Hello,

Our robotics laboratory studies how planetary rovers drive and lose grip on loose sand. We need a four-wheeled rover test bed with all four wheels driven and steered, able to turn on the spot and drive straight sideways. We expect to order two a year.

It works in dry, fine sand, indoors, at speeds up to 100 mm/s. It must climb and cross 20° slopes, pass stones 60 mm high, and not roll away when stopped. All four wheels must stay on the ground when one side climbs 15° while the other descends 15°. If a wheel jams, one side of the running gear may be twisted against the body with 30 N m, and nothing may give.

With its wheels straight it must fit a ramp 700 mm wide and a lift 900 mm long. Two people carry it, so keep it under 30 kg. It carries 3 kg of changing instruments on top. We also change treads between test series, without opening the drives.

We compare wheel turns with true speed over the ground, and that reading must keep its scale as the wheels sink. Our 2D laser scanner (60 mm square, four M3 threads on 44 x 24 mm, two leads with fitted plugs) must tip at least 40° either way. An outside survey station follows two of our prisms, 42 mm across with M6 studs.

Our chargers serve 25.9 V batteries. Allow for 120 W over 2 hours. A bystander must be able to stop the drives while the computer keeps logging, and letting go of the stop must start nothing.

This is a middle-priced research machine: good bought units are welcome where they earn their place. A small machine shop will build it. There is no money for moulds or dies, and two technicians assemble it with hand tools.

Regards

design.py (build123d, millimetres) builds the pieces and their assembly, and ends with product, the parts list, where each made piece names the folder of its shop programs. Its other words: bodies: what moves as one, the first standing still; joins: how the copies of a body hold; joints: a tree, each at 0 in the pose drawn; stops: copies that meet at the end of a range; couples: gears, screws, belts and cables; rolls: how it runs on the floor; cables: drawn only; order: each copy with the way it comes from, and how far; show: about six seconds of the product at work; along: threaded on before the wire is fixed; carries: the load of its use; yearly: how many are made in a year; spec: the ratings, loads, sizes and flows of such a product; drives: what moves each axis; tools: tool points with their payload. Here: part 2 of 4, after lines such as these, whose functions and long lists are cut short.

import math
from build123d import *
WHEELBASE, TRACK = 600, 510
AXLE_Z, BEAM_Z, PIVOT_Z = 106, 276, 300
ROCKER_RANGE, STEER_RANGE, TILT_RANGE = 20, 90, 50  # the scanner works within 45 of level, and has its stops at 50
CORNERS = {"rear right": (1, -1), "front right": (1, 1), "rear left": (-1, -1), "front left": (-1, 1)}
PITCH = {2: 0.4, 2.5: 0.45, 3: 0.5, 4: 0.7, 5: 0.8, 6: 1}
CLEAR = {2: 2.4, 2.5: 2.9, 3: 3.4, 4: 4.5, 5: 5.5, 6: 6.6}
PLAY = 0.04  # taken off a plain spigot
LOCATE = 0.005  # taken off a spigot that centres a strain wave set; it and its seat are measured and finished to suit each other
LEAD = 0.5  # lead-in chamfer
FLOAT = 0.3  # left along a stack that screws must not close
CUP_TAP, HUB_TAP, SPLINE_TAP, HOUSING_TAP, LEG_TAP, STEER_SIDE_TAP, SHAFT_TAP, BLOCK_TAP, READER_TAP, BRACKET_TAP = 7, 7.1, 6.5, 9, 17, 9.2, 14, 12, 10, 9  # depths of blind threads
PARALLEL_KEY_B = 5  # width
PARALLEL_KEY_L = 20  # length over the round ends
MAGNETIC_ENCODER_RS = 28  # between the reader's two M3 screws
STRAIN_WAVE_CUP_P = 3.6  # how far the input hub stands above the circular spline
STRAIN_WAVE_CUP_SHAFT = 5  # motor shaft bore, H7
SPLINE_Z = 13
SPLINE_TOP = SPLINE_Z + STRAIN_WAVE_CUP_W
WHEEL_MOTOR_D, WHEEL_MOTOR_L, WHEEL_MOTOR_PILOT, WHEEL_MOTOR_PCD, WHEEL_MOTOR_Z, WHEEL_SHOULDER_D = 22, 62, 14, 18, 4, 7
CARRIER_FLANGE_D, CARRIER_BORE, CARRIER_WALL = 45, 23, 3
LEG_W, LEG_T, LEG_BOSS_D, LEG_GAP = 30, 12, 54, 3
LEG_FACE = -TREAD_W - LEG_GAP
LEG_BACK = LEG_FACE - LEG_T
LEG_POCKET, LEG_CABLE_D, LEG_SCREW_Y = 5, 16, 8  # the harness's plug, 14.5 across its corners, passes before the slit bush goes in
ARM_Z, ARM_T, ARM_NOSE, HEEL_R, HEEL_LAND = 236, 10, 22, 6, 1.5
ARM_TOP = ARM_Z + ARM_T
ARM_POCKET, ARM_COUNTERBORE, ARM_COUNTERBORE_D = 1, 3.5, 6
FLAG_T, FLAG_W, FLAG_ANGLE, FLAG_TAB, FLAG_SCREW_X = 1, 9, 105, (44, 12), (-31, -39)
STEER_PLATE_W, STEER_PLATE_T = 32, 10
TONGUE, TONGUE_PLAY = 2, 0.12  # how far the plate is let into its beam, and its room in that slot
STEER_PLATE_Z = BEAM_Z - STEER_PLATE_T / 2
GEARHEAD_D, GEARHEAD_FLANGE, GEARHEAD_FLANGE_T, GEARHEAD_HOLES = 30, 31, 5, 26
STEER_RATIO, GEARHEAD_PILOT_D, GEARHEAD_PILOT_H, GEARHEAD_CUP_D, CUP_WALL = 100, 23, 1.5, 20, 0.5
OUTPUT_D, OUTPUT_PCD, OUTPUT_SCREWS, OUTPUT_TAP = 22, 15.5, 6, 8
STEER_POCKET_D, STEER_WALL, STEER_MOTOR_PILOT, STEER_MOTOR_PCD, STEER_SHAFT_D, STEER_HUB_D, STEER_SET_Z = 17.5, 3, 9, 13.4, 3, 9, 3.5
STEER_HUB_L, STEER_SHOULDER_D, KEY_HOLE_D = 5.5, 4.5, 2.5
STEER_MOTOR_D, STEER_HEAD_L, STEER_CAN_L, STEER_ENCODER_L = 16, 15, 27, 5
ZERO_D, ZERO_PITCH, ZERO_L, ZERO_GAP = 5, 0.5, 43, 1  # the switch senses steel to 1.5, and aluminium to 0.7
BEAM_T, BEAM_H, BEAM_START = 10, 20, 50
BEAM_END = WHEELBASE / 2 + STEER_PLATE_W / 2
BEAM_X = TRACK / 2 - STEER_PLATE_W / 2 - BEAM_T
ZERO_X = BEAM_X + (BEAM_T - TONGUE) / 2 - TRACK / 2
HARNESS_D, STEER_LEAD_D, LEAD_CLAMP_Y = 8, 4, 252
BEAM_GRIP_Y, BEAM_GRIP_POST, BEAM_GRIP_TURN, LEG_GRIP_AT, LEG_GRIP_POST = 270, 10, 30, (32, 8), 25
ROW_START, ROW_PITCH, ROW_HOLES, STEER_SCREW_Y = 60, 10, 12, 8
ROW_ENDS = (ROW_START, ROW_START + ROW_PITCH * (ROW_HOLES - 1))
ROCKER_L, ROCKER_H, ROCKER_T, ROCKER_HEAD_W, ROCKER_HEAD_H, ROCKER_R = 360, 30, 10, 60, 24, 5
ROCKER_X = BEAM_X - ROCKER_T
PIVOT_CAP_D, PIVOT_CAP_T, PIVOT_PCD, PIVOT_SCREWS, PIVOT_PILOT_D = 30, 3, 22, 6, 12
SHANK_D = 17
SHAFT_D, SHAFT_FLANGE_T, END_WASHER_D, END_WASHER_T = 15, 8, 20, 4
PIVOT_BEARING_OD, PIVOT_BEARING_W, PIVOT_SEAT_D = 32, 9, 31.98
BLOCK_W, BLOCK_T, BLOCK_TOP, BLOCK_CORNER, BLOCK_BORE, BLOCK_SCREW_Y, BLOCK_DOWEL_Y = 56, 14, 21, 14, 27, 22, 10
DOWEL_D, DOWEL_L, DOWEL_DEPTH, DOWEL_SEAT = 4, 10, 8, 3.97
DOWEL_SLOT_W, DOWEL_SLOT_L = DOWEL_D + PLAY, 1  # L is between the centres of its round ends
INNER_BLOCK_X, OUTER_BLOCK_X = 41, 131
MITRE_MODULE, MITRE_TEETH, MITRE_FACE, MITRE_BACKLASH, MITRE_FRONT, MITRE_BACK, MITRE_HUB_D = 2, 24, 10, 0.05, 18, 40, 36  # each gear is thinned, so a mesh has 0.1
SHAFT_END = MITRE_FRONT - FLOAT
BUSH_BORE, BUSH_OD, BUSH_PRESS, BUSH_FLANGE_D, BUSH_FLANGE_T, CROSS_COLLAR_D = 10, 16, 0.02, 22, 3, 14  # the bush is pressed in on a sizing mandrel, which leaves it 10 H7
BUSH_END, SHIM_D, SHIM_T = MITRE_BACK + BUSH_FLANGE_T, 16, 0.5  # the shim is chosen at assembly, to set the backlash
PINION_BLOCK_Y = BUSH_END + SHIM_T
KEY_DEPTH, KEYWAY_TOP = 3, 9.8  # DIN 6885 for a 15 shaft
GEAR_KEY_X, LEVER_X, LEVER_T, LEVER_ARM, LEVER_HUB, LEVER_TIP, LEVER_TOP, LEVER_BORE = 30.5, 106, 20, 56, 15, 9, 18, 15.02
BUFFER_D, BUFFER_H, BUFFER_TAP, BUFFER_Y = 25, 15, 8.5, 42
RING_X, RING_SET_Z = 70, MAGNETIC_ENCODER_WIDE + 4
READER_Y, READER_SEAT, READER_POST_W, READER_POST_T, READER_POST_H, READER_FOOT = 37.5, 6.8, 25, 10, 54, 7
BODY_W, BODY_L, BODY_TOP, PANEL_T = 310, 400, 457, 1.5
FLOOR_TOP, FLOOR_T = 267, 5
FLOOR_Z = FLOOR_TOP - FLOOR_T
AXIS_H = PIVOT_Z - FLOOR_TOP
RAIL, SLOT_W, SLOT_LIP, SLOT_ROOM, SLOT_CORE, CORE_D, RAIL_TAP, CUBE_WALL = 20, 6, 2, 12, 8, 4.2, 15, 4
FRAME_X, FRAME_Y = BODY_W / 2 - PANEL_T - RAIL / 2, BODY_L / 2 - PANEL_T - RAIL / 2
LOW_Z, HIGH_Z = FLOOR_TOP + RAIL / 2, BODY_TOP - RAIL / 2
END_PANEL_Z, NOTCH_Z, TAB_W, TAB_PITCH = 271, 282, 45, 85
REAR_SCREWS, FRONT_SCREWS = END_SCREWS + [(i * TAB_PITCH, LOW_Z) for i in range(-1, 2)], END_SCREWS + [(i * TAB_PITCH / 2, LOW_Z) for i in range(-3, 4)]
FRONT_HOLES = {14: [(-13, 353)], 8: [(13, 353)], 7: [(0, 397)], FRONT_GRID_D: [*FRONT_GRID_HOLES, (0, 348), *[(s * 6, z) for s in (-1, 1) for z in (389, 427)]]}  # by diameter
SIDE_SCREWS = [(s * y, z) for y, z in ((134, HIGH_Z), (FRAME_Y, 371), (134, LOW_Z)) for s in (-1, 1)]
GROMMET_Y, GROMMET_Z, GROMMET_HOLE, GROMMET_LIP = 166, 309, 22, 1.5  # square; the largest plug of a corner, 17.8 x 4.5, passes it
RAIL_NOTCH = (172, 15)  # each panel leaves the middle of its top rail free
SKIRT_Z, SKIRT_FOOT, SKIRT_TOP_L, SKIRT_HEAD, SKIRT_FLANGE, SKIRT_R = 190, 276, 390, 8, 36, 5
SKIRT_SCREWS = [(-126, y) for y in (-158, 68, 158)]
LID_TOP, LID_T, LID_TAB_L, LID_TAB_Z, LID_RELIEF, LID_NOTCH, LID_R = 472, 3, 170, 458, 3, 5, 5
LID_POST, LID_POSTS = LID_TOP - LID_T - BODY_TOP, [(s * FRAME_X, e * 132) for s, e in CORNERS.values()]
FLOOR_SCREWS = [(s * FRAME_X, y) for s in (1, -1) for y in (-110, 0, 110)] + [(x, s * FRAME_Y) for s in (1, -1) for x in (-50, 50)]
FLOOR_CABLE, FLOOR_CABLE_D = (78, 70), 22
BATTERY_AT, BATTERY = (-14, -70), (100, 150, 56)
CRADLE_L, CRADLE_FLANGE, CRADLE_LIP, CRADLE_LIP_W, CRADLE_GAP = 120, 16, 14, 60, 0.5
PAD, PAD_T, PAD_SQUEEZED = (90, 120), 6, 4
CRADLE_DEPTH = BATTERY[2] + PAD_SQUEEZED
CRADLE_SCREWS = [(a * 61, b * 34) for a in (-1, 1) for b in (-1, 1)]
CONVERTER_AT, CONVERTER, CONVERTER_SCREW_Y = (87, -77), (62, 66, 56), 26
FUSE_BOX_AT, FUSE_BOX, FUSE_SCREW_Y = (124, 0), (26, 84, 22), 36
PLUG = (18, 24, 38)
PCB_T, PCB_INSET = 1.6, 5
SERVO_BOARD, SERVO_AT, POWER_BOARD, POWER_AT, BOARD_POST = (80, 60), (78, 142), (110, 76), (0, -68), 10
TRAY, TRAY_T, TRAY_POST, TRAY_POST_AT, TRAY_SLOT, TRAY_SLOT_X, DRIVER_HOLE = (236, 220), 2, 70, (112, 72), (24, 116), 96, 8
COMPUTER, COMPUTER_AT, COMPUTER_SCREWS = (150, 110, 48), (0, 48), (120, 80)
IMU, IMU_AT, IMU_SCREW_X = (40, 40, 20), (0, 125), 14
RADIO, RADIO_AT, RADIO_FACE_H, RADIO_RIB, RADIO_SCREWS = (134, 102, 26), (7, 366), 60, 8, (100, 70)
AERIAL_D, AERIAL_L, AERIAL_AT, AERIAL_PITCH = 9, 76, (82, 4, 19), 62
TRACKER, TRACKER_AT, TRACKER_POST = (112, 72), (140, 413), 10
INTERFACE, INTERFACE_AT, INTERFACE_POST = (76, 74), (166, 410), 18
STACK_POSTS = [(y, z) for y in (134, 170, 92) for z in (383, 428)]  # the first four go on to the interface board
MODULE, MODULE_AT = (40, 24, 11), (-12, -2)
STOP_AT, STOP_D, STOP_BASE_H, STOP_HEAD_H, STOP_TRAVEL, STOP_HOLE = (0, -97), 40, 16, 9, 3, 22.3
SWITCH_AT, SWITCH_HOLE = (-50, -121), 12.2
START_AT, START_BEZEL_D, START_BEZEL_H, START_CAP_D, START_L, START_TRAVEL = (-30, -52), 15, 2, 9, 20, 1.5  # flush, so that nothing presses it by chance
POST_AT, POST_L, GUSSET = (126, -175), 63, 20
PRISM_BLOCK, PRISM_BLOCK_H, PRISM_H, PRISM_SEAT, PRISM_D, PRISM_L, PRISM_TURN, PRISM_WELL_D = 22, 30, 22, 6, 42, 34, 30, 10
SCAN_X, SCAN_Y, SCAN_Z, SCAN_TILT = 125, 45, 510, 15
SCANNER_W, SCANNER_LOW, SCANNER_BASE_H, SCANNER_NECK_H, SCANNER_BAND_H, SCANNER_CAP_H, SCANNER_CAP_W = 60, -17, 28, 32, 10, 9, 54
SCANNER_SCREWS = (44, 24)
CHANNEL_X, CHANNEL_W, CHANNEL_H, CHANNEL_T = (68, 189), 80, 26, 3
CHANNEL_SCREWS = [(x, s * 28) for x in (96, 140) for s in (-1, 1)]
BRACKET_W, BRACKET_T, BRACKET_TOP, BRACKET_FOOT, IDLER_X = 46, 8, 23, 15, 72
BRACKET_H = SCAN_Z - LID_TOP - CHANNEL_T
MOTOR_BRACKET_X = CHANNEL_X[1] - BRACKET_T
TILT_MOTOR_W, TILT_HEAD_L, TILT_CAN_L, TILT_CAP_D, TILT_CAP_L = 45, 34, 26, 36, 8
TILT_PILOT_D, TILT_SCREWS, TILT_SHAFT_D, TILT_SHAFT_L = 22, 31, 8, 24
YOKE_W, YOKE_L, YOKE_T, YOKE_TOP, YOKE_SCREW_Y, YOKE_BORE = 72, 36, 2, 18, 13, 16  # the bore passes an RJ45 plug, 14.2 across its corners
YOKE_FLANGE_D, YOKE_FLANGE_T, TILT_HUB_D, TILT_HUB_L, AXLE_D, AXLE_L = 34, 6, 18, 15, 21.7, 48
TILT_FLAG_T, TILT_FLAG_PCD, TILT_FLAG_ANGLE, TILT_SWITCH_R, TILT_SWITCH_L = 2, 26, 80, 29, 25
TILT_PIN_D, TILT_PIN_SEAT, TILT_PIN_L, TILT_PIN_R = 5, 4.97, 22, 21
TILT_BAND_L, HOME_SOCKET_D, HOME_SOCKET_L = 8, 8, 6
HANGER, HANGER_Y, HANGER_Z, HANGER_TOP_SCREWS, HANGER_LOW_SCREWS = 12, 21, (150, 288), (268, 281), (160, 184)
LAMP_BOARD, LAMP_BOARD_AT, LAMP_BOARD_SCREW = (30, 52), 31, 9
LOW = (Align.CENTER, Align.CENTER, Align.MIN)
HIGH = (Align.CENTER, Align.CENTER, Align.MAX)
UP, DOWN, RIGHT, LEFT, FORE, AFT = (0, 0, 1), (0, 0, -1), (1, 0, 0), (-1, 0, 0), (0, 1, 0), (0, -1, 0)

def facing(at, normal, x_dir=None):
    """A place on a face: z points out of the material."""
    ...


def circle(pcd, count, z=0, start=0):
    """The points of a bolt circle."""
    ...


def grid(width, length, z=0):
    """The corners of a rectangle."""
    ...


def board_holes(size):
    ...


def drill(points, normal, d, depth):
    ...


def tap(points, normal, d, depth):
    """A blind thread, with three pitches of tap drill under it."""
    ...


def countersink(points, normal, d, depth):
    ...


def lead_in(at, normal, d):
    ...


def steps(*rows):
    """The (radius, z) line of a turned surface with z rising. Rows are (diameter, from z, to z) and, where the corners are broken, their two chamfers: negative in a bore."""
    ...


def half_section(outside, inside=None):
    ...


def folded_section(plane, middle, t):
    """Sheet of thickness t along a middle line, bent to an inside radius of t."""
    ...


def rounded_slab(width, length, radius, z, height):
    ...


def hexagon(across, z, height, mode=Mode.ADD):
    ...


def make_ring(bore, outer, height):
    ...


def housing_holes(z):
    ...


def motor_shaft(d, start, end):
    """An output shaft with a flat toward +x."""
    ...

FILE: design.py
def make_wheel_motor_shaft():
    """The wave generator stops on its shoulder."""
    with BuildPart() as shaft:
        add(motor_shaft(STRAIN_WAVE_CUP_SHAFT, WHEEL_MOTOR_Z - 8, SPLINE_TOP - LEAD))
        revolve(half_section(steps((WHEEL_SHOULDER_D, WHEEL_MOTOR_Z + 2.5, SPLINE_Z - STRAIN_WAVE_CUP_P))), Axis.Z)
    return shaft.part


def make_steering_motor_shaft():
    """z = 0 is the motor's face; the wave generator stops on its shoulder."""
    with BuildPart() as shaft:
        add(motor_shaft(STEER_SHAFT_D, -6.5, STEER_PLATE_T + 3.5))
        revolve(half_section(steps((STEER_SHOULDER_D, 2, STEER_PLATE_T - STEER_HUB_L))), Axis.Z)
    return shaft.part


def make_wheel_motor():
    """Planetary head, brushed motor and encoder; z = 0 is the mounting face."""
    with BuildPart() as motor:
        revolve(half_section(steps((18, -WHEEL_MOTOR_L, -54, 1, 0), (WHEEL_MOTOR_D, -54, -20.5, LEAD, 0), (WHEEL_MOTOR_D - 1, -20.5, -20), (WHEEL_MOTOR_D, -20, 0, 0, 0.3),
                                   (WHEEL_MOTOR_PILOT - LOCATE, 0, 2, 0, 0.3))), Axis.Z)
        drill([(0, 0, 2)], UP, STRAIN_WAVE_CUP_SHAFT + PLAY, 10)
        drill(circle(WHEEL_MOTOR_PCD, 3), UP, 2, 4.5)
    return motor.part


# ---- Leg and steering
LEG_L = ARM_Z - AXLE_Z
LEG_TAPS, LEG_GRIP_SEAT = [(LEG_L, s * LEG_SCREW_Y, -LEG_T / 2) for s in (-1, 1)], [(*LEG_GRIP_AT, -LEG_T)]


def make_leg():
    """x runs up the leg from the axle; z = 0 is the face toward the wheel."""
    with BuildPart() as leg:
        with BuildSketch() as outline:
            Circle(LEG_BOSS_D / 2)
            Rectangle(LEG_L, LEG_W, align=(Align.MIN, Align.CENTER))
            fillet([v for v in outline.vertices() if 0 < v.X < LEG_BOSS_D / 2], 15)
        extrude(amount=-LEG_T)
        drill([(0, 0, 0)], UP, CARRIER_FLANGE_D, LEG_POCKET)
        lead_in((0, 0, 0), UP, CARRIER_FLANGE_D)
        Hole(LEG_CABLE_D / 2)
        lead_in((0, 0, -LEG_T), DOWN, LEG_CABLE_D)
        drill(housing_holes(0), UP, CLEAR[3], LEG_T)
        tap(LEG_TAPS, RIGHT, 5, LEG_TAP)
        drill(LEG_GRIP_SEAT, DOWN, 4, LEG_T)
    return leg.part


ARM_LEG_SCREWS = [(LEG_FACE - LEG_T / 2, s * LEG_SCREW_Y, ARM_T) for s in (-1, 1)]
FLAG_HOLES = [(x, FLAG_TAB[1] / 2, ARM_T) for x in FLAG_SCREW_X]


def make_steering_arm():
    """The heel under it locates the leg."""
    toe = LEG_FACE + HEEL_LAND
    with BuildPart() as arm:
        with BuildSketch(Plane.XZ):
            with BuildLine():
                Polyline((toe + HEEL_R, 0), (ARM_NOSE, 0), (ARM_NOSE, ARM_T), (LEG_BACK, ARM_T), (LEG_BACK, 0), (LEG_FACE, 0), (LEG_FACE, -HEEL_R), (toe, -HEEL_R))
                TangentArc((toe, -HEEL_R), (toe + HEEL_R, 0), tangent=(0, 1))
            make_face()
        extrude(amount=LEG_W / 2, both=True)
        drill([(0, 0, ARM_T)], UP, OUTPUT_D, ARM_POCKET)
        drill(circle(OUTPUT_PCD, OUTPUT_SCREWS), DOWN, CLEAR[3], ARM_T)
        drill(circle(OUTPUT_PCD, OUTPUT_SCREWS), DOWN, ARM_COUNTERBORE_D, ARM_COUNTERBORE)
        countersink(ARM_LEG_SCREWS, UP, 5, ARM_T)
        drill(FLAG_HOLES, UP, 3, ARM_T)
    return arm.part


def make_zero_flag():
    """It lies under the switch through one half of the steering's range, so the switch tells which way straight ahead is; its edge is the zero"""
    with BuildPart() as flag:
        with BuildSketch(Plane.XY.offset(ARM_T)):
            with BuildLine():
                outer, inner = [CenterArc((0, 0), s * FLAG_W / 2 - ZERO_X, 180, -FLAG_ANGLE) for s in (1, -1)]
                Line(outer @ 0, inner @ 0)
                Line(outer @ 1, inner @ 1)
            make_face()
            with Locations((-FLAG_TAB[0], 0)):
                Rectangle(FLAG_TAB[0] + ZERO_X, FLAG_TAB[1], align=Align.MIN)
        extrude(amount=FLAG_T, dir=UP)
        drill(FLAG_HOLES, DOWN, CLEAR[3], FLAG_T)
    return flag.part


TONGUE_X = -STEER_PLATE_W / 2 - TONGUE
STEER_SIDE_SCREWS = [(TONGUE_X, s * STEER_SCREW_Y, STEER_PLATE_T / 2) for s in (-1, 1)]
STEER_KEY_HOLE, STEER_RECESS = [(TONGUE_X, 0, STEER_SET_Z)], GEARHEAD_PILOT_H + FLOAT


def make_steering_plate():
    """Its inner edge sits in the beam's slot, which takes the moment of the wheel's pull. With the wheel across, two screws at 8 kN keep the joint shut to 27 N m."""
    with BuildPart() as plate:
        with Locations((-TONGUE / 2, 0)):
            Box(STEER_PLATE_W + TONGUE, STEER_PLATE_W, STEER_PLATE_T, align=LOW)
        drill([(0, 0, 0)], DOWN, GEARHEAD_PILOT_D, STEER_RECESS)
        lead_in((0, 0, 0), DOWN, GEARHEAD_PILOT_D)
        drill([(0, 0, 0)], DOWN, STEER_POCKET_D, STEER_PLATE_T - STEER_WALL)
        Hole(STEER_MOTOR_PILOT / 2)
        drill(circle(STEER_MOTOR_PCD, 3), DOWN, CLEAR[2], STEER_PLATE_T)
        drill(grid(GEARHEAD_HOLES, GEARHEAD_HOLES), DOWN, CLEAR[3], STEER_PLATE_T)
        drill(STEER_SIDE_SCREWS, LEFT, 5, STEER_SIDE_TAP)
        drill(STEER_SIDE_SCREWS, LEFT, 5 - PITCH[5], STEER_SIDE_TAP + 1.5 * PITCH[5])
        drill(STEER_KEY_HOLE, LEFT, KEY_HOLE_D, STEER_PLATE_W / 2)  # the set screw goes in here; the beam closes it
    return plate.part


def make_steering_gearhead():
    """Circular spline and outer race of the crossed roller bearing; z = 0 is the flange's face.
    That bearing alone carries the leg, and each N m at the wheel tilts it with 2.4 N m: hard pulling shortens its life."""
    low = ARM_TOP + 1 - STEER_PLATE_Z
    with BuildPart() as case:
        rounded_slab(GEARHEAD_FLANGE, GEARHEAD_FLANGE, 1.5, 0, -GEARHEAD_FLANGE_T)
        revolve(half_section(steps((GEARHEAD_D, low, -GEARHEAD_FLANGE_T, LEAD, 0), (GEARHEAD_PILOT_D - LOCATE, -GEARHEAD_FLANGE_T, GEARHEAD_PILOT_H, 0, 0.3))), Axis.Z)
        r = OUTPUT_D / 2 + 0.05
        revolve(half_section([(r, low), (r, low + 2.5), (r + 2.5, low + 5), (r, low + 7.5), (r, -GEARHEAD_FLANGE_T), (GEARHEAD_CUP_D / 2 + 0.1, -GEARHEAD_FLANGE_T), (GEARHEAD_CUP_D / 2 + 0.1, GEARHEAD_PILOT_H)]),
                Axis.Z, mode=Mode.SUBTRACT)
        drill(grid(GEARHEAD_HOLES, GEARHEAD_HOLES), UP, 3, GEARHEAD_FLANGE_T)
    return case.part


def make_steering_output():
    """Output flange, rollers and flexspline cup."""
    face, r, cup = ARM_TOP - ARM_POCKET - STEER_PLATE_Z, OUTPUT_D / 2 - PLAY / 2, GEARHEAD_CUP_D / 2
    with BuildPart() as output:
        revolve(half_section([(r - 0.3, face), (r, face + 0.3), (r, face + 4.5), (r + 2.5, face + 7), (r, face + 9.5), (r, face + 11), (cup, face + 11), (cup, 0)],
                             [(0, face), (0, face + 12), (cup - CUP_WALL, face + 12), (cup - CUP_WALL, 0)]), Axis.Z)
        drill(circle(OUTPUT_PCD, OUTPUT_SCREWS, face), DOWN, 3, OUTPUT_TAP)
    return output.part


def make_steering_motor_head():
    with BuildPart() as head:
        revolve(half_section(steps((STEER_MOTOR_PILOT - LOCATE, -1.5, 0, 0.3, 0), (STEER_MOTOR_D + 1, 0, STEER_HEAD_L, 0.3, LEAD))), Axis.Z)
        drill([(0, 0, -1.5)], DOWN, STEER_SHAFT_D + PLAY, 8)
        drill(circle(STEER_MOTOR_PCD, 3), DOWN, 2, 4.5)
    return head.part


def make_steering_motor_encoder():
    with BuildPart() as encoder:
        revolve(half_section(steps((STEER_MOTOR_D, 0, STEER_ENCODER_L, 0, 1))), Axis.Z)
    return encoder.part


# ---- Rocker
BEAM_HOLES, BEAM_END_HOLES = [(0, ROW_START + i * ROW_PITCH, 0) for i in range(ROW_HOLES)], [(0, WHEELBASE / 2 + s * STEER_SCREW_Y, 0) for s in (-1, 1)]
ZERO_SEAT, LEAD_CLAMP_SEAT, BEAM_GRIP_SEAT = [(BEAM_H / 2, WHEELBASE / 2, -(BEAM_T + TONGUE) / 2)], [(0, LEAD_CLAMP_Y, 0)], [(BEAM_H / 2, BEAM_GRIP_Y, -BEAM_T / 2)]
BEAM_SLOT_W, BEAM_SLOT = STEER_PLATE_T + TONGUE_PLAY, [(0, BEAM_END - STEER_PLATE_W, 0), (0, BEAM_END, 0)]


def make_rocker_beam():
    """y is measured from the pivot; z = 0 is the outer face. It serves either way up."""
    with BuildPart() as beam:
        with Locations((0, (BEAM_START + BEAM_END) / 2)):
            Box(BEAM_H, BEAM_END - BEAM_START, BEAM_T, align=HIGH)
        with BuildSketch():
            with Locations((0, WHEELBASE / 2)):
                SlotCenterToCenter(STEER_PLATE_W, BEAM_SLOT_W, rotation=90)
        extrude(amount=-TONGUE, mode=Mode.SUBTRACT)
        drill(BEAM_HOLES, UP, CLEAR[4], BEAM_T)
        drill(BEAM_END_HOLES, UP, CLEAR[5], BEAM_T)
        drill(LEAD_CLAMP_SEAT, UP, 4, BEAM_T)
        drill(BEAM_GRIP_SEAT, RIGHT, 4, BEAM_H)
        drill(ZERO_SEAT, RIGHT, ZERO_D, BEAM_H)
    return beam.part


ROCKER_TAPS = [(s * y, BEAM_Z - PIVOT_Z, 0) for s in (-1, 1) for y in ROW_ENDS] + [(HANGER_Y, z - PIVOT_Z, 0) for z in HANGER_TOP_SCREWS]


def make_rocker_plate():
    """An inverted T about the pivot; z = 0 is the outer face."""
    with BuildPart() as plate:
        with BuildSketch() as outline:
            with Locations((0, BEAM_Z - PIVOT_Z)):
                Rectangle(ROCKER_L, ROCKER_H)
            Rectangle(ROCKER_HEAD_W, 2 * ROCKER_HEAD_H)
            fillet([v for v in outline.vertices() if abs(v.X) < ROCKER_HEAD_W and v.Y < 0], ROCKER_R)
            fillet([v for v in outline.vertices() if abs(v.X) > ROCKER_HEAD_W or v.Y > 0], 2)
        extrude(amount=-ROCKER_T)
        Hole(PIVOT_PILOT_D / 2)
        lead_in((0, 0, -ROCKER_T), DOWN, PIVOT_PILOT_D)
        drill(circle(PIVOT_PCD, PIVOT_SCREWS), UP, CLEAR[4], ROCKER_T)
        drill(ROCKER_TAPS, UP, 4, ROCKER_T)
    return plate.part


PIVOT_CAP = (steps((PIVOT_CAP_D, 0, PIVOT_CAP_T, 0, LEAD)), steps((PIVOT_PILOT_D, 0, PIVOT_CAP_T, -0.3, -0.3)))


def make_pivot_cap():
    with BuildPart() as cap:
        revolve(half_section(*PIVOT_CAP), Axis.Z)
        drill(circle(PIVOT_PCD, PIVOT_SCREWS, 0, 90), DOWN, CLEAR[4], PIVOT_CAP_T)
    return cap.part


# ---- Pivots and differential
SHAFT_TIP = BEAM_X + PIVOT_CAP_T - 0.5
PIVOT_SHAFT = steps((SHAFT_D, SHAFT_END, OUTER_BLOCK_X, LEAD, 0), (SHANK_D, OUTER_BLOCK_X, ROCKER_X - SHAFT_FLANGE_T), (PIVOT_CAP_D, ROCKER_X - SHAFT_FLANGE_T, ROCKER_X, LEAD, LEAD),
                    (PIVOT_PILOT_D - PLAY, ROCKER_X, SHAFT_TIP, 0, LEAD))


def make_pivot_shaft():
    """z is measured from the middle of the rover; the keys lie toward +x."""
    with BuildPart() as shaft:
        revolve(half_section(PIVOT_SHAFT), Axis.Z)
        with BuildSketch(Plane.YZ.offset(SHAFT_D / 2)):
            with Locations((0, GEAR_KEY_X), (0, LEVER_X)):
                SlotOverall(PARALLEL_KEY_L, PARALLEL_KEY_B, rotation=90)
        extrude(amount=-KEY_DEPTH, mode=Mode.SUBTRACT)
        drill(circle(PIVOT_PCD, PIVOT_SCREWS, ROCKER_X, 90), UP, 4, SHAFT_FLANGE_T)
        tap([(0, 0, SHAFT_END)], DOWN, 6, SHAFT_TAP)
    return shaft.part


def make_shaft_end_washer():
    return make_ring(CLEAR[6], END_WASHER_D, END_WASHER_T)


def block_feet(y):
    return [(-AXIS_H, s * y, -BLOCK_T / 2) for s in (-1, 1)]


DOWEL_HOLE, DOWEL_SLOT = block_feet(BLOCK_DOWEL_Y)


def block():
    """What pivot and pinion blocks share: x up, the axis along z, the front face on z = 0.
    One dowel locates it in a round hole; the other squares it in a slot, which takes up the error of their distance."""
    with BuildSketch() as outline:
        with Locations((-AXIS_H, 0)):
            Rectangle(AXIS_H + BLOCK_TOP, BLOCK_W, align=(Align.MIN, Align.CENTER))
        fillet(outline.vertices().group_by(Axis.X)[-1], BLOCK_CORNER)
    extrude(outline.sketch, amount=-BLOCK_T)
    tap(block_feet(BLOCK_SCREW_Y), LEFT, 4, BLOCK_TAP)
    drill([DOWEL_HOLE], LEFT, DOWEL_D, DOWEL_DEPTH)
    with BuildSketch(Plane(DOWEL_SLOT, x_dir=FORE, z_dir=LEFT)) as slot:
        SlotCenterToCenter(DOWEL_SLOT_L, DOWEL_SLOT_W)
    extrude(slot.sketch, amount=-DOWEL_DEPTH, mode=Mode.SUBTRACT)


def make_pivot_block():
    with BuildPart() as pivot:
        block()
        Hole(BLOCK_BORE / 2)
        drill([(0, 0, 0)], UP, PIVOT_SEAT_D, PIVOT_BEARING_W)
        lead_in((0, 0, 0), UP, PIVOT_SEAT_D)
    return pivot.part


CROSS_SET = [(BLOCK_TOP, 0, -BLOCK_T / 2)]


def make_pinion_block():
    with BuildPart() as pinion:
        block()
        Hole(BUSH_BORE / 2)
        lead_in((0, 0, 0), UP, BUSH_BORE)
        drill(CROSS_SET, RIGHT, 4, BLOCK_TOP)
    return pinion.part


def make_stop_lever():
    """Its undersides slope by the rocker's range, so that they land flat on the buffers."""
    a, drop = math.radians(ROCKER_RANGE), AXIS_H - BUFFER_H
    tip = (LEVER_ARM * math.sin(a) - drop) / math.cos(a)
    heel = (drop - LEVER_HUB * math.cos(a)) / math.sin(a)
    half = [(-LEVER_HUB, heel), (tip, LEVER_ARM), (LEVER_TIP, LEVER_ARM), (LEVER_TOP, 10)]
    with BuildPart() as lever:
        with BuildSketch() as outline:
            Polygon(*[(x, -y) for x, y in half], *half[::-1], align=None)
            fillet(outline.vertices(), 2)
        extrude(amount=-LEVER_T)
        Hole(LEVER_BORE / 2)
        Box(KEYWAY_TOP, PARALLEL_KEY_B, 2 * LEVER_T, align=(Align.MIN, Align.CENTER, Align.CENTER), mode=Mode.SUBTRACT)
        drill([(LEVER_TOP, 0, -LEVER_T / 2)], RIGHT, 4, LEVER_TOP - KEYWAY_TOP)
    return lever.part


def mitre_gear():
    """Involute teeth on the back cone, tapering to the apex at the origin."""
    r, root = MITRE_MODULE * MITRE_TEETH / 2, 1.25 * MITRE_MODULE
    cone, pressure = r * math.sqrt(2), math.radians(20)
    involute = lambda a: math.tan(a) - a
    half = lambda radius: (math.pi * MITRE_MODULE / 2 - MITRE_BACKLASH) / 2 / cone + involute(pressure) - involute(math.acos(min(1, cone * math.cos(pressure) / radius)))
    flank = [(radius * math.cos(half(radius)) - cone, radius * math.sin(half(radius))) for radius in (cone - root - 0.5, cone - MITRE_MODULE, cone, cone + MITRE_MODULE)]
    small = 1 - MITRE_FACE / cone
    outer, inner = [(r - root / math.sqrt(2)) * k for k in (1.01, small - 0.01)], [(r + root / math.sqrt(2)) * k for k in (1.01, small - 0.01)]
    revolve(half_section([(outer[1] - 1, MITRE_FRONT), (outer[1], inner[1] + 0.01), (outer[0], inner[0]), (outer[0] - 3, inner[0] + 3), (MITRE_HUB_D / 2, inner[0] + 3),
                          (MITRE_HUB_D / 2, MITRE_BACK - 1), (MITRE_HUB_D / 2 - 1, MITRE_BACK)]), Axis.Z)
    with BuildPart(mode=Mode.PRIVATE) as tooth:
        for k in (1, small):
            with BuildSketch(Plane((r * k, 0, r * k), x_dir=(1, 0, -1), z_dir=(1, 0, 1))):
                with BuildLine():
                    upper, lower = [(u * k, v * k) for u, v in flank], [(u * k, -v * k) for u, v in flank]
                    Polyline(upper[1], upper[0], lower[0], lower[1])
                    ThreePointArc(*lower[1:])
                    Line(lower[3], upper[3])
                    ThreePointArc(*upper[:0:-1])
                make_face()
        loft(ruled=True)
    with PolarLocations(0, MITRE_TEETH):
        add(tooth.part)


def make_side_gear():
    with BuildPart() as gear:
        mitre_gear()
        with Locations((0, 0, MITRE_BACK)):
            Cylinder(10, INNER_BLOCK_X - MITRE_BACK, align=LOW)
        Hole(SHAFT_D / 2)
        Box(KEYWAY_TOP, PARALLEL_KEY_B, INNER_BLOCK_X, align=(Align.MIN, Align.CENTER, Align.MIN), mode=Mode.SUBTRACT)
    return gear.part


def make_pinion():
    with BuildPart() as gear:
        mitre_gear()
        Hole(BUSH_OD / 2)
    return gear.part


def make_pinion_bush():
    with BuildPart() as bush:
        revolve(half_section(steps((BUSH_OD + BUSH_PRESS, MITRE_FRONT, MITRE_BACK, LEAD, 0), (BUSH_FLANGE_D, MITRE_BACK, BUSH_END)), steps((BUSH_BORE, MITRE_FRONT, BUSH_END, -0.3, -0.3))), Axis.Z)
    return bush.part


CROSS_END, CROSS_COLLAR = PINION_BLOCK_Y + BLOCK_T, MITRE_FRONT - FLOAT
CROSS_SHAFT = steps((BUSH_BORE - PLAY, -CROSS_END, -CROSS_COLLAR, LEAD, 0), (CROSS_COLLAR_D, -CROSS_COLLAR, CROSS_COLLAR, LEAD, LEAD), (BUSH_BORE - PLAY, CROSS_COLLAR, CROSS_END, 0, LEAD))


def make_cross_shaft():
    """Both pinions turn on it, and its collar keeps them apart."""
    with BuildPart() as shaft:
        revolve(half_section(CROSS_SHAFT), Axis.Z)
    return shaft.part


def make_buffer():
    with BuildPart() as buffer:
        revolve(half_section(steps((BUFFER_D, 0, BUFFER_H, 0, 1))), Axis.Z)
        drill([(0, 0, 0)], DOWN, 6, BUFFER_TAP)
    return buffer.part


READER_HOLES = [(s * MAGNETIC_ENCODER_RS / 2, -READER_Y, 0) for s in (-1, 1)]
READER_FEET = [(-AXIS_H, s * READER_FOOT - READER_Y, -READER_POST_T / 2) for s in (-1, 1)]


def make_reader_post():
    with BuildPart() as post:
        with Locations((-AXIS_H, -READER_Y)):
            Box(READER_POST_H, READER_POST_W, READER_POST_T, align=(Align.MIN, Align.CENTER, Align.MAX))
        drill(READER_HOLES, UP, 3, READER_POST_T)
        tap(READER_FEET, LEFT, 4, READER_TAP)
    return post.part


# ---- Frame: 20 x 20 profile with a 6 mm slot
def profile_outline():
    a, w, lip, room, core = RAIL / 2, SLOT_W / 2, RAIL / 2 - SLOT_LIP, SLOT_ROOM / 2, SLOT_CORE / 2
    half = [(a - LEAD, a), (w, a), (w, lip), (room, lip), (room, room + 1), (core - 1, core)]
    side = half + [(-x, y) for x, y in half[::-1]]
    return side + [(-y, x) for x, y in side] + [(-x, -y) for x, y in side] + [(y, -x) for x, y in side]


LONG_RAIL_L, CROSS_RAIL_L, FRAME_POST_L = 2 * FRAME_Y - RAIL, 2 * FRAME_X - RAIL, HIGH_Z - LOW_Z - RAIL


def make_profile(length):
    with BuildPart() as profile:
        with BuildSketch():
            Polygon(*profile_outline(), align=None)
            Circle(CORE_D / 2, mode=Mode.SUBTRACT)
        extrude(amount=length / 2, both=True)
        drill([(0, 0, length / 2)], UP, 5, RAIL_TAP)
        drill([(0, 0, -length / 2)], DOWN, 5, RAIL_TAP)
    return profile.part


def make_long_rail():
    return make_profile(LONG_RAIL_L)


def make_cross_rail():
    return make_profile(CROSS_RAIL_L)


def make_frame_post():
    return make_profile(FRAME_POST_L)


def make_prism_post():
    return make_profile(POST_L)


def around(at, offsets, z=0):
    return [(at[0] + p[0], at[1] + p[1], z) for p in offsets]


def block_holes(y):
    """Where the four pivot blocks and two pinion blocks meet the floor."""
    pivots = [(s * x, t * y, 0) for s in (1, -1) for x in (INNER_BLOCK_X + BLOCK_T / 2, OUTER_BLOCK_X - BLOCK_T / 2) for t in (-1, 1)]
    return pivots + [(t * y, s * (PINION_BLOCK_Y + BLOCK_T / 2), 0) for s in (1, -1) for t in (-1, 1)]


SERVO_PLACES = [(s * SERVO_AT[0], e * SERVO_AT[1]) for s, e in CORNERS.values()]
SERVO_POSTS = [p for at in SERVO_PLACES for p in around(at, board_holes(SERVO_BOARD))]
TRAY_POSTS = grid(2 * TRAY_POST_AT[0], 2 * TRAY_POST_AT[1])
BUFFERS = [(s * LEVER_X, t * BUFFER_Y, 0) for s in (1, -1) for t in (-1, 1)]
POST_FEET = [(RING_X - READER_POST_T / 2, READER_Y + s * READER_FOOT, 0) for s in (-1, 1)]
IMU_FEET = around(IMU_AT, [(-IMU_SCREW_X, 0), (IMU_SCREW_X, 0)])
HUNG = around(CONVERTER_AT, [(0, -CONVERTER_SCREW_Y), (0, CONVERTER_SCREW_Y)]) + around(FUSE_BOX_AT, [(0, -FUSE_SCREW_Y), (0, FUSE_SCREW_Y)])
FLOOR_SUNK = around((0, 0), FLOOR_SCREWS) + block_holes(BLOCK_SCREW_Y) + POST_FEET + IMU_FEET
FLOOR_M4 = TRAY_POSTS + around((0, 0), SKIRT_SCREWS) + around(BATTERY_AT, CRADLE_SCREWS)


def make_floor():
    """z = 0 is its underside."""
    with BuildPart() as floor:
        rounded_slab(BODY_W - 2 * PANEL_T, BODY_L - 2 * PANEL_T, 1, 0, FLOOR_T)
        countersink(FLOOR_SUNK, DOWN, 4, FLOOR_T)
        countersink(BUFFERS, DOWN, 6, FLOOR_T)
        drill(FLOOR_M4, DOWN, 4, FLOOR_T)
        drill(SERVO_POSTS, DOWN, 3, FLOOR_T)
        drill(block_holes(BLOCK_DOWEL_Y), DOWN, DOWEL_SEAT, FLOOR_T)
        drill(HUNG, DOWN, CLEAR[4], FLOOR_T)
        drill([(*FLOOR_CABLE, 0)], DOWN, FLOOR_CABLE_D, FLOOR_T)
    return floor.part

# ---- Panels: x across, y is the height above the ground, z = 0 is the inner face
RADIO_HOLES = around(RADIO_AT, grid(*RADIO_SCREWS))


def rail_notch():
    with BuildSketch() as notch:
        with Locations((0, BODY_TOP)):
            RectangleRounded(RAIL_NOTCH[0], 2 * RAIL_NOTCH[1], 1)
    extrude(notch.sketch, amount=PANEL_T, mode=Mode.SUBTRACT)


def end_panel(low, screw_places):
    with BuildSketch() as outline:
        with Locations((0, low)):
            Rectangle(BODY_W - 2 * PANEL_T, BODY_TOP - low, align=(Align.CENTER, Align.MIN))
        if low > END_PANEL_Z:
            with Locations((0, low)), GridLocations(TAB_PITCH, 0, 3, 1):
                Rectangle(TAB_W, low - END_PANEL_Z, align=(Align.CENTER, Align.MAX))
        fillet(outline.vertices(), 1)
    extrude(outline.sketch, amount=PANEL_T)
    rail_notch()
    drill(around((0, 0), screw_places), DOWN, CLEAR[4], PANEL_T)


def make_front_panel():
    with BuildPart() as panel:
        end_panel(FLOOR_Z, FRONT_SCREWS)
        for d, places in FRONT_HOLES.items():
            drill(around((0, 0), places), DOWN, d, PANEL_T)
    return panel.part


def make_rear_panel():
    """It ends in three tabs."""
    with BuildPart() as panel:
        end_panel(NOTCH_Z, REAR_SCREWS)
        drill(RADIO_HOLES, DOWN, CLEAR[3], PANEL_T)
    return panel.part


def side_panel():
    """The slot lets it down over the pivot shaft."""
    with BuildSketch() as outline:
        with Locations((0, FLOOR_Z)):
            RectangleRounded(BODY_L, BODY_TOP - FLOOR_Z, 1, align=(Align.CENTER, Align.MIN))
            SlotCenterToCenter(2 * (PIVOT_Z - FLOOR_Z), SHANK_D + 3, rotation=90, mode=Mode.SUBTRACT)
        with Locations((-GROMMET_Y, GROMMET_Z), (GROMMET_Y, GROMMET_Z)):
            RectangleRounded(GROMMET_HOLE, GROMMET_HOLE, 2, mode=Mode.SUBTRACT)
    extrude(outline.sketch, amount=PANEL_T)
    rail_notch()
    drill(around((0, 0), SIDE_SCREWS), DOWN, CLEAR[4], PANEL_T)


def make_left_panel():
    with BuildPart() as panel:
        side_panel()
    return panel.part


def make_right_panel():
    with BuildPart() as panel:
        side_panel()
        drill(around((0, 0), STACK_POSTS), DOWN, CLEAR[3], PANEL_T)
    return panel.part


SKIRT_HOLES = [(x + BODY_W / 2, y, 0) for x, y in SKIRT_SCREWS]


def make_skirt():
    """The origin is on the outer face, level with the top of the flange."""
    t, depth = PANEL_T, FLOOR_Z - SKIRT_Z
    with BuildPart() as skirt:
        extrude(folded_section(Plane.XZ, [(t / 2, -depth), (t / 2, -t / 2), (SKIRT_FLANGE, -t / 2)], t), amount=BODY_L / 2, both=True)
        with BuildSketch(Plane.YZ) as outline:
            Polygon((-SKIRT_TOP_L / 2, 0), (-SKIRT_TOP_L / 2, -SKIRT_HEAD), (-SKIRT_FOOT / 2, -depth), (SKIRT_FOOT / 2, -depth), (SKIRT_TOP_L / 2, -SKIRT_HEAD), (SKIRT_TOP_L / 2, 0), align=None)
            fillet(outline.vertices().group_by(Axis.Y)[0], SKIRT_R)
        extrude(amount=SKIRT_FLANGE, mode=Mode.INTERSECT)
        drill(SKIRT_HOLES, UP, CLEAR[4], t)
    return skirt.part


LID_DROP = LID_TOP - LID_TAB_Z
GUSSET_FOOT = (POST_AT[0] - RAIL / 2 - GUSSET + 7, POST_AT[1])
LID_HOLES = [(STOP_AT, STOP_HOLE), (SWITCH_AT, SWITCH_HOLE), (START_AT, SWITCH_HOLE), (POST_AT, CLEAR[5]), *[(at, CLEAR[4]) for at in (GUSSET_FOOT, *LID_POSTS)]] + [((x, SCAN_Y + y), CLEAR[3]) for x, y in CHANNEL_SCREWS]


def make_lid():
    """z = 0 is its top. It stands on four posts; its tabs stiffen it and end above the panels, and the sensor leads pass under its edge."""
    t = LID_T
    with BuildPart() as lid:
        rounded_slab(BODY_W, BODY_L, LID_R, 0, -t)
        for way, reach in ((RIGHT, BODY_W / 2), (LEFT, BODY_W / 2), (FORE, BODY_L / 2), (AFT, BODY_L / 2)):
            edge = Plane(Vector(way) * reach, x_dir=way, z_dir=Vector(way).cross(Vector(UP)))
            with Locations(Location(edge)):
                Box(2 * LID_NOTCH, 2 * t, LID_TAB_L + 2 * LID_RELIEF, mode=Mode.SUBTRACT)
            extrude(folded_section(edge, [(-LID_NOTCH, -t / 2), (t / 2, -t / 2), (t / 2, -LID_DROP)], t), amount=LID_TAB_L / 2, both=True)
        for at, d in LID_HOLES:
            drill([(*at, 0)], UP, d, t)
    return lid.part


# ---- Under the floor
def make_battery():
    """z = 0 is its top; the case is in two halves."""
    width, length, height = BATTERY
    with BuildPart() as battery:
        rounded_slab(width, length, 5, 0, -height / 2)
        rounded_slab(width, length, 5, -height / 2, -height / 2)
        chamfer(battery.edges().group_by(Axis.Z)[0] + battery.edges().group_by(Axis.Z)[-1], 2.5)
        with BuildSketch(Plane.XY.offset(-height / 2)):
            Rectangle(2 * width, 2 * length)
            RectangleRounded(width - 3, length - 3, 3.5, mode=Mode.SUBTRACT)
        extrude(amount=1, both=True, mode=Mode.SUBTRACT)
    return battery.part


def make_battery_pad():
    with BuildPart() as pad:
        rounded_slab(*PAD, 5, 0, -PAD_T)
    return pad.part


CRADLE_X, CRADLE_Y = BATTERY[0] / 2 + CRADLE_GAP, BATTERY[1] / 2 + CRADLE_GAP


def make_battery_cradle():
    """z = 0 is the top of its flanges"""
    t = PANEL_T
    x, y, low = CRADLE_X + t / 2, CRADLE_Y + t / 2, -CRADLE_DEPTH - t / 2
    with BuildPart() as cradle:
        extrude(folded_section(Plane.XZ, [(-x - CRADLE_FLANGE, -t / 2), (-x, -t / 2), (-x, low), (x, low), (x, -t / 2), (x + CRADLE_FLANGE, -t / 2)], t), amount=CRADLE_L / 2, both=True)
        extrude(folded_section(Plane.YZ, [(-y, low + CRADLE_LIP), (-y, low), (y, low), (y, low + CRADLE_LIP)], t), amount=CRADLE_LIP_W / 2, both=True)
        drill(around((0, 0), CRADLE_SCREWS), UP, CLEAR[4], t)
    return cradle.part


def finned_case(size, fins, depth):
    """A box on z = 0 with cooling fins along y on its top."""
    rounded_slab(size[0], size[1], 3, 0, size[2])
    with Locations((0, 0, size[2])):
        with GridLocations(size[0] / (fins + 1), 0, fins, 1):
            Box(0.55 * size[0] / (fins + 1), size[1], depth, align=HIGH, mode=Mode.SUBTRACT)


def make_converter():
    with BuildPart() as converter:
        finned_case(CONVERTER, 7, 10)
        drill([(0, s * CONVERTER_SCREW_Y, 0) for s in (-1, 1)], DOWN, 4, 8)
    return converter.part


def make_fuse_box():
    with BuildPart() as box:
        rounded_slab(FUSE_BOX[0], FUSE_BOX[1], 3, 0, FUSE_BOX[2])
        chamfer(box.edges().group_by(Axis.Z)[-1], 3 - LEAD)
        drill([(0, s * FUSE_SCREW_Y, 0) for s in (-1, 1)], DOWN, 4, 8)
    return box.part


def make_battery_plug():
    with BuildPart() as plug:
        rounded_slab(0.6 * PLUG[0], 0.8 * PLUG[1], 1, 0, PLUG[2] / 2)
        rounded_slab(PLUG[0], PLUG[1], 1.5, PLUG[2] / 2, PLUG[2] / 2)
    return plug.part


def make_inline_plug(size):
    """A mated plug and socket, with the latch toward +x."""
    width, depth, length = size
    with BuildPart() as plug:
        rounded_slab(width, depth, 1, 0, length)
        with Locations((width / 2, 0, length / 2)):
            Box(4, depth / 2, length / 2)
    return plug.part


# ---- Electronics
POWER_POSTS = around(POWER_AT, board_holes(POWER_BOARD))
COMPUTER_FEET = around(COMPUTER_AT, grid(*COMPUTER_SCREWS))
INTERFACE_HOLES = [(y - INTERFACE_AT[0], z - INTERFACE_AT[1], 0) for y, z in STACK_POSTS[:4]]
LAMP_HOLES = [(s * LAMP_BOARD_SCREW, 0, 0) for s in (-1, 1)]


def make_tray():
    """It stands over the differential"""
    with BuildPart() as tray:
        rounded_slab(*TRAY, 6, 0, TRAY_T)
        with BuildSketch():
            with GridLocations(2 * TRAY_SLOT_X, 0, 2, 1):
                RectangleRounded(*TRAY_SLOT, 8)
        extrude(amount=TRAY_T, mode=Mode.SUBTRACT)
        drill(TRAY_POSTS + COMPUTER_FEET, DOWN, CLEAR[4], TRAY_T)
        drill(POWER_POSTS, DOWN, CLEAR[3], TRAY_T)
        drill(HUNG[:1], DOWN, DRIVER_HOLE, TRAY_T)  # over the converter's rear screw
    return tray.part


def bare_board(size, holes):
    with BuildPart() as board:
        rounded_slab(*size, 2, 0, PCB_T)
        drill(holes, DOWN, 3.2, PCB_T)
    return board.part


def make_servo_board():
    return bare_board(SERVO_BOARD, board_holes(SERVO_BOARD))


def make_power_board():
    return bare_board(POWER_BOARD, board_holes(POWER_BOARD))


def make_interface_board():
    return bare_board(INTERFACE, INTERFACE_HOLES)


def make_lamp_board():
    return bare_board(LAMP_BOARD, LAMP_HOLES)


def make_tracker_board():
    return bare_board(TRACKER, [(y - TRACKER_AT[0], z - TRACKER_AT[1], 0) for y, z in STACK_POSTS])


def make_tracker_chip():
    with BuildPart() as chip:
        Box(17, 17, 2.4, align=LOW)
        chamfer(chip.edges().group_by(Axis.Z)[-1], 0.6)
    return chip.part


def make_tracker_socket():
    with BuildPart() as socket:
        Box(9, 30, 12, align=LOW)
        with Locations((0, 0, 12)):
            Box(6, 27, 8, align=HIGH, mode=Mode.SUBTRACT)
    return socket.part


def make_supply_module():
    with BuildPart() as module:
        finned_case(MODULE, 7, 4)
    return module.part


def make_computer():
    with BuildPart() as computer:
        finned_case(COMPUTER, 15, 10)
        with Locations(facing((0, COMPUTER[1] / 2, 18), FORE, RIGHT)):
            with GridLocations(24, 0, 5, 1):
                Box(15, 12, 6, align=HIGH, mode=Mode.SUBTRACT)
        drill(grid(*COMPUTER_SCREWS), DOWN, 4, 8)
    return computer.part


def make_inertial_sensor():
    with BuildPart() as sensor:
        rounded_slab(IMU[0], IMU[1], 4, 0, IMU[2])
        chamfer(sensor.edges().group_by(Axis.Z)[-1], 2)
        drill([(s * IMU_SCREW_X, 0, 0) for s in (-1, 1)], DOWN, 4, 8)
    return sensor.part


AERIAL_BALLS = [(AERIAL_AT[0], AERIAL_AT[1] + s * AERIAL_PITCH / 2, AERIAL_AT[2]) for s in (1, -1)]


def make_radio_case():
    """z = 0 is its back. The bevels above and below the front cover have three vents each, parted by a rib."""
    width, height, depth = RADIO
    edge = RADIO_FACE_H / 2
    with BuildPart() as case:
        with BuildSketch(Plane.YZ):
            Polygon((-height / 2, 0), (height / 2, 0), (height / 2, depth - 6), (edge, depth), (-edge, depth), (-height / 2, depth - 6), align=None)
        extrude(amount=width / 2, both=True)
        with Locations(*[(0, s * (edge + 4 + 6 * i), depth - 3 - 1.7 * i) for s in (-1, 1) for i in range(3)]):
            with GridLocations((width - RADIO_RIB) / 2, 0, 2, 1):
                Box((width - 3 * RADIO_RIB) / 2, 2, depth, align=LOW, mode=Mode.SUBTRACT)
        with Locations(*[facing((width / 2, y, z), RIGHT) for _, y, z in AERIAL_BALLS]):
            Cylinder(0.4 * AERIAL_D, AERIAL_AT[0] - width / 2, align=LOW)
        with Locations(*AERIAL_BALLS):
            Sphere(0.65 * AERIAL_D, mode=Mode.SUBTRACT)
        drill(grid(*RADIO_SCREWS), DOWN, 3, 7)
    return case.part


def make_radio_cover():
    with BuildPart() as cover:
        rounded_slab(RADIO[0], RADIO_FACE_H, 2, 0, 2)
        chamfer(cover.edges().group_by(Axis.Z)[-1], 1)
    return cover.part


def make_radio_sockets():
    with BuildPart() as sockets:
        Box(12, 44, 1.5, align=LOW)
    return sockets.part


def make_aerial():
    with BuildPart() as aerial:
        Sphere(0.65 * AERIAL_D)
        revolve(half_section(steps((AERIAL_D - 2, 0, 10), (AERIAL_D, 10, AERIAL_L, 1, 2))), Axis.Z)
    return aerial.part


# ---- On the lid
def make_stop_body():
    with BuildPart() as body:
        revolve(half_section(steps((22, -22, 0), (STOP_D, 0, STOP_BASE_H, 0, 3)), [(0, -22), (0, 2), (9, 2), (9, 11), (7.1, 11), (7.1, STOP_BASE_H)]), Axis.Z)
        with Locations((0, 0, -22)):
            Box(14, 16, 20, align=HIGH)
    return body.part


def make_stop_head():
    under = STOP_BASE_H + STOP_TRAVEL
    with BuildPart() as head:
        revolve(half_section(steps((17.8, 8, 11), (14, 11, under), (STOP_D + 1, under, under + STOP_HEAD_H, 1, 0))), Axis.Z)
        fillet(head.edges().group_by(Axis.Z)[-1], 3)
    return head.part


def make_main_switch():
    with BuildPart() as switch:
        revolve(half_section([(4, -22), (5.5, -20), (5.5, -9), (6, -9), (6, 7), (1.6, 7), (2.6, 20), (1.8, 22)]), Axis.Z)
        hexagon(14, 0, 2)
    return switch.part


def make_start_body():
    """The cap's collar slides in a chamber of the body."""
    with BuildPart() as body:
        revolve(half_section(steps((10, -START_L, -14), (12, -14, 0), (START_BEZEL_D, 0, START_BEZEL_H, 0, 1)),
                             steps((0, -START_L, -5 - START_TRAVEL), (START_CAP_D + 1.2, -5 - START_TRAVEL, -3), (START_CAP_D + 0.2, -3, START_BEZEL_H))), Axis.Z)
    return body.part


def make_start_cap():
    with BuildPart() as cap:
        revolve(half_section(steps((START_CAP_D + 1, -5, -3), (START_CAP_D, -3, START_BEZEL_H, 0, 0.3))), Axis.Z)
    return cap.part


def make_gusset():
    """The origin is in its heel; it lies along -x and stands along z."""
    with BuildPart() as gusset:
        with BuildSketch(Plane.XZ):
            Polygon((0, 0), (0, GUSSET), (-3, GUSSET), (-GUSSET, 3), (-GUSSET, 0), align=None)
        extrude(amount=8.5, both=True)
        with Locations((-3.5, 0, 3.5)):
            Box(GUSSET, 12, GUSSET, align=(Align.MAX, Align.CENTER, Align.MIN), mode=Mode.SUBTRACT)
        drill([(7 - GUSSET, 0, 0)], DOWN, CLEAR[4], 4)
        drill([(0, 0, GUSSET - 7)], RIGHT, CLEAR[4], 4)
    return gusset.part


PRISM_FACES = [((0, -PRISM_BLOCK / 2, PRISM_H), AFT), ((-PRISM_BLOCK / 2, 0, PRISM_H), LEFT)]


def make_prism_block():
    with BuildPart() as block_:
        Box(PRISM_BLOCK, PRISM_BLOCK, PRISM_BLOCK_H, align=LOW)
        Hole(CLEAR[5] / 2)
        drill([(0, 0, PRISM_BLOCK_H)], UP, PRISM_WELL_D, PRISM_BLOCK_H - PRISM_SEAT)
        for at, way in PRISM_FACES:
            drill([at], way, 6, PRISM_BLOCK / 2)
    return block_.part


def make_prism_holder():
    with BuildPart() as holder:
        revolve(half_section([(3, -5.5), (3, 0), (7, 0), (7, 5), (PRISM_D / 2 - 2, 15), (PRISM_D / 2, 16), (PRISM_D / 2, PRISM_L - 1), (PRISM_D / 2 - 1, PRISM_L)],
                             [(0, -5.5), (0, 8), (16, 22), (16, PRISM_L)]), Axis.Z)
    return holder.part


def make_prism_glass():
    with BuildPart() as glass:
        revolve(half_section([(1, 9), (16, 22), (16, PRISM_L - 3)]), Axis.Z)
    return glass.part


BRACKET_FEET = [(x + BRACKET_T / 2, s * BRACKET_FOOT, 0) for x in (IDLER_X, MOTOR_BRACKET_X) for s in (-1, 1)]


def make_scanner_base():
    """A channel along x, standing on its back."""
    with BuildPart() as base:
        with BuildSketch(Plane.YZ.offset(CHANNEL_X[0])):
            Rectangle(CHANNEL_W, CHANNEL_H, align=(Align.CENTER, Align.MIN))
            with Locations((0, CHANNEL_T)):
                Rectangle(CHANNEL_W - 2 * CHANNEL_T, CHANNEL_H, align=(Align.CENTER, Align.MIN), mode=Mode.SUBTRACT)
        extrude(amount=CHANNEL_X[1] - CHANNEL_X[0])
        countersink(BRACKET_FEET, DOWN, 3, CHANNEL_T)
        drill(around((0, 0), CHANNEL_SCREWS), DOWN, 3, CHANNEL_T)
    return base.part


BRACKET_TAPS = [(-BRACKET_H, s * BRACKET_FOOT, -BRACKET_T / 2) for s in (-1, 1)]
TILT_PIN_HOLE, TILT_SWITCH_SEAT = [(-TILT_PIN_R, 0, 0)], [(-TILT_SWITCH_R, 0, 0)]


def make_tilt_bracket():
    """One carries the motor, the stop pin and the switch, and one the cable axle; x is up."""
    with BuildPart() as bracket:
        with BuildSketch() as outline:
            with Locations((-BRACKET_H, 0)):
                Rectangle(BRACKET_H + BRACKET_TOP, BRACKET_W, align=(Align.MIN, Align.CENTER))
            fillet(outline.vertices().group_by(Axis.X)[-1], 5)
        extrude(amount=-BRACKET_T)
        Hole(TILT_PILOT_D / 2)
        lead_in((0, 0, 0), UP, TILT_PILOT_D)
        drill(grid(TILT_SCREWS, TILT_SCREWS), UP, CLEAR[3], BRACKET_T)
        tap(BRACKET_TAPS, LEFT, 3, BRACKET_TAP)
        drill(TILT_PIN_HOLE, UP, TILT_PIN_SEAT, BRACKET_T)
        drill(TILT_SWITCH_SEAT, UP, ZERO_D, BRACKET_T)
    return bracket.part


def make_tilt_gearhead():
    """A seam parts the gear case from the motor's flange."""
    with BuildPart() as head:
        rounded_slab(TILT_MOTOR_W, TILT_MOTOR_W, 3, 0, TILT_HEAD_L)
        with BuildSketch(Plane.XY.offset(TILT_HEAD_L - TILT_BAND_L)):
            Rectangle(2 * TILT_MOTOR_W, 2 * TILT_MOTOR_W)
            RectangleRounded(TILT_MOTOR_W - 1, TILT_MOTOR_W - 1, 2.5, mode=Mode.SUBTRACT)
        extrude(amount=0.4, both=True, mode=Mode.SUBTRACT)
        Cylinder(TILT_PILOT_D / 2 - PLAY / 2, 2, align=HIGH)
        drill([(0, 0, -2)], DOWN, TILT_SHAFT_D + PLAY, 16)
        drill(grid(TILT_SCREWS, TILT_SCREWS), DOWN, 3, 6)
    return head.part


HOME_SOCKET = facing((0, -TILT_MOTOR_W / 2, TILT_CAN_L / 2), AFT)


def make_tilt_motor():
    with BuildPart() as motor:
        Box(TILT_MOTOR_W, TILT_MOTOR_W, TILT_CAN_L, align=LOW)
        chamfer(motor.edges().filter_by(Axis.Z), 7)
        with Locations((0, 0, TILT_CAN_L)):
            Cylinder(TILT_CAP_D / 2, TILT_CAP_L - 1, align=LOW)
        with Locations(HOME_SOCKET):
            Cylinder(HOME_SOCKET_D / 2, HOME_SOCKET_L, align=LOW)
    return motor.part


def make_tilt_plug():
    with BuildPart() as plug:
        revolve(half_section([(9, 0), (9, 6), (7, 10), (4, 14)]), Axis.Z)
    return plug.part


YOKE_HOLES = [(0, s * YOKE_SCREW_Y, 0) for s in (-1, 1)]
YOKE_FLOOR = grid(*SCANNER_SCREWS, SCANNER_LOW - YOKE_T)


def make_scanner_yoke():
    """The tilt axis is x"""
    x, low = YOKE_W / 2 + YOKE_T / 2, SCANNER_LOW - YOKE_T / 2
    with BuildPart() as yoke:
        extrude(folded_section(Plane.XZ, [(-x, YOKE_TOP), (-x, low), (x, low), (x, YOKE_TOP)], YOKE_T), amount=YOKE_L / 2, both=True)
        cheek = YOKE_W / 2 + YOKE_T
        drill(around((cheek, 0), YOKE_HOLES), RIGHT, CLEAR[3], 2 * cheek)
        drill([(cheek, 0, 0)], RIGHT, YOKE_BORE, 2 * cheek)
        drill(YOKE_FLOOR, DOWN, CLEAR[3], YOKE_T)
    return yoke.part


TILT_HUB = (steps((YOKE_FLANGE_D, 0, YOKE_FLANGE_T, LEAD, LEAD), (TILT_HUB_D, YOKE_FLANGE_T, TILT_HUB_L, 0, LEAD)), steps((TILT_SHAFT_D, 0, TILT_HUB_L)))
CABLE_AXLE = (steps((YOKE_FLANGE_D, 0, YOKE_FLANGE_T, LEAD, LEAD), (AXLE_D, YOKE_FLANGE_T, AXLE_L, 0, 2)), steps((YOKE_BORE, 0, AXLE_L)))
TILT_SET_Z = (YOKE_FLANGE_T + TILT_FLAG_T + TILT_HUB_L) / 2
TILT_FLAG_HOLES = circle(TILT_FLAG_PCD, 2, YOKE_FLANGE_T, 45)


def make_tilt_hub():
    with BuildPart() as hub:
        revolve(half_section(*TILT_HUB), Axis.Z)
        drill(YOKE_HOLES, DOWN, 3, YOKE_FLANGE_T)
        drill(TILT_FLAG_HOLES, UP, 3, YOKE_FLANGE_T)
        drill([(TILT_HUB_D / 2, 0, TILT_SET_Z)], RIGHT, 4, TILT_HUB_D / 2)
    return hub.part


def sector(inner, outer, start, end):
    """Part of a ring, between two angles from -x."""
    with BuildSketch() as sketch:
        with BuildLine():
            arcs = [CenterArc((0, 0), r, 180 + start, end - start) for r in (inner, outer)]
            Line(arcs[0] @ 0, arcs[1] @ 0)
            Line(arcs[0] @ 1, arcs[1] @ 1)
        make_face()
    return sketch.sketch


def make_tilt_flag():
    """x is up. Its vane lies before the switch through one half of the range, and the vane's edge marks the level scanner; its two horns end the range on the stop pin"""
    horn, vane, hub = TILT_RANGE + math.degrees(math.asin(TILT_PIN_D / 2 / TILT_PIN_R)), TILT_SWITCH_R - FLAG_W / 2, YOKE_FLANGE_D / 2
    with BuildPart() as flag:
        with BuildSketch(Plane.XY.offset(YOKE_FLANGE_T)):
            Circle(hub)
            add(sector(hub, vane, horn, TILT_FLAG_ANGLE))
            add(sector(hub, vane, -TILT_FLAG_ANGLE, -horn))
            add(sector(vane, vane + FLAG_W, 0, TILT_FLAG_ANGLE))
            Circle(TILT_HUB_D / 2 + 0.15, mode=Mode.SUBTRACT)
        extrude(amount=TILT_FLAG_T, dir=UP)
        drill(TILT_FLAG_HOLES + around((0, 0), YOKE_HOLES, YOKE_FLANGE_T), DOWN, CLEAR[3], TILT_FLAG_T)  # the last two clear the tips of the yoke's screws
    return flag.part


def make_cable_axle():
    with BuildPart() as axle:
        revolve(half_section(*CABLE_AXLE), Axis.Z)
        tap(YOKE_HOLES, DOWN, 3, YOKE_FLANGE_T)
    return axle.part


SCANNER_NECK_Z = SCANNER_LOW + SCANNER_BASE_H
SCANNER_BAND_Z = SCANNER_NECK_Z + SCANNER_NECK_H
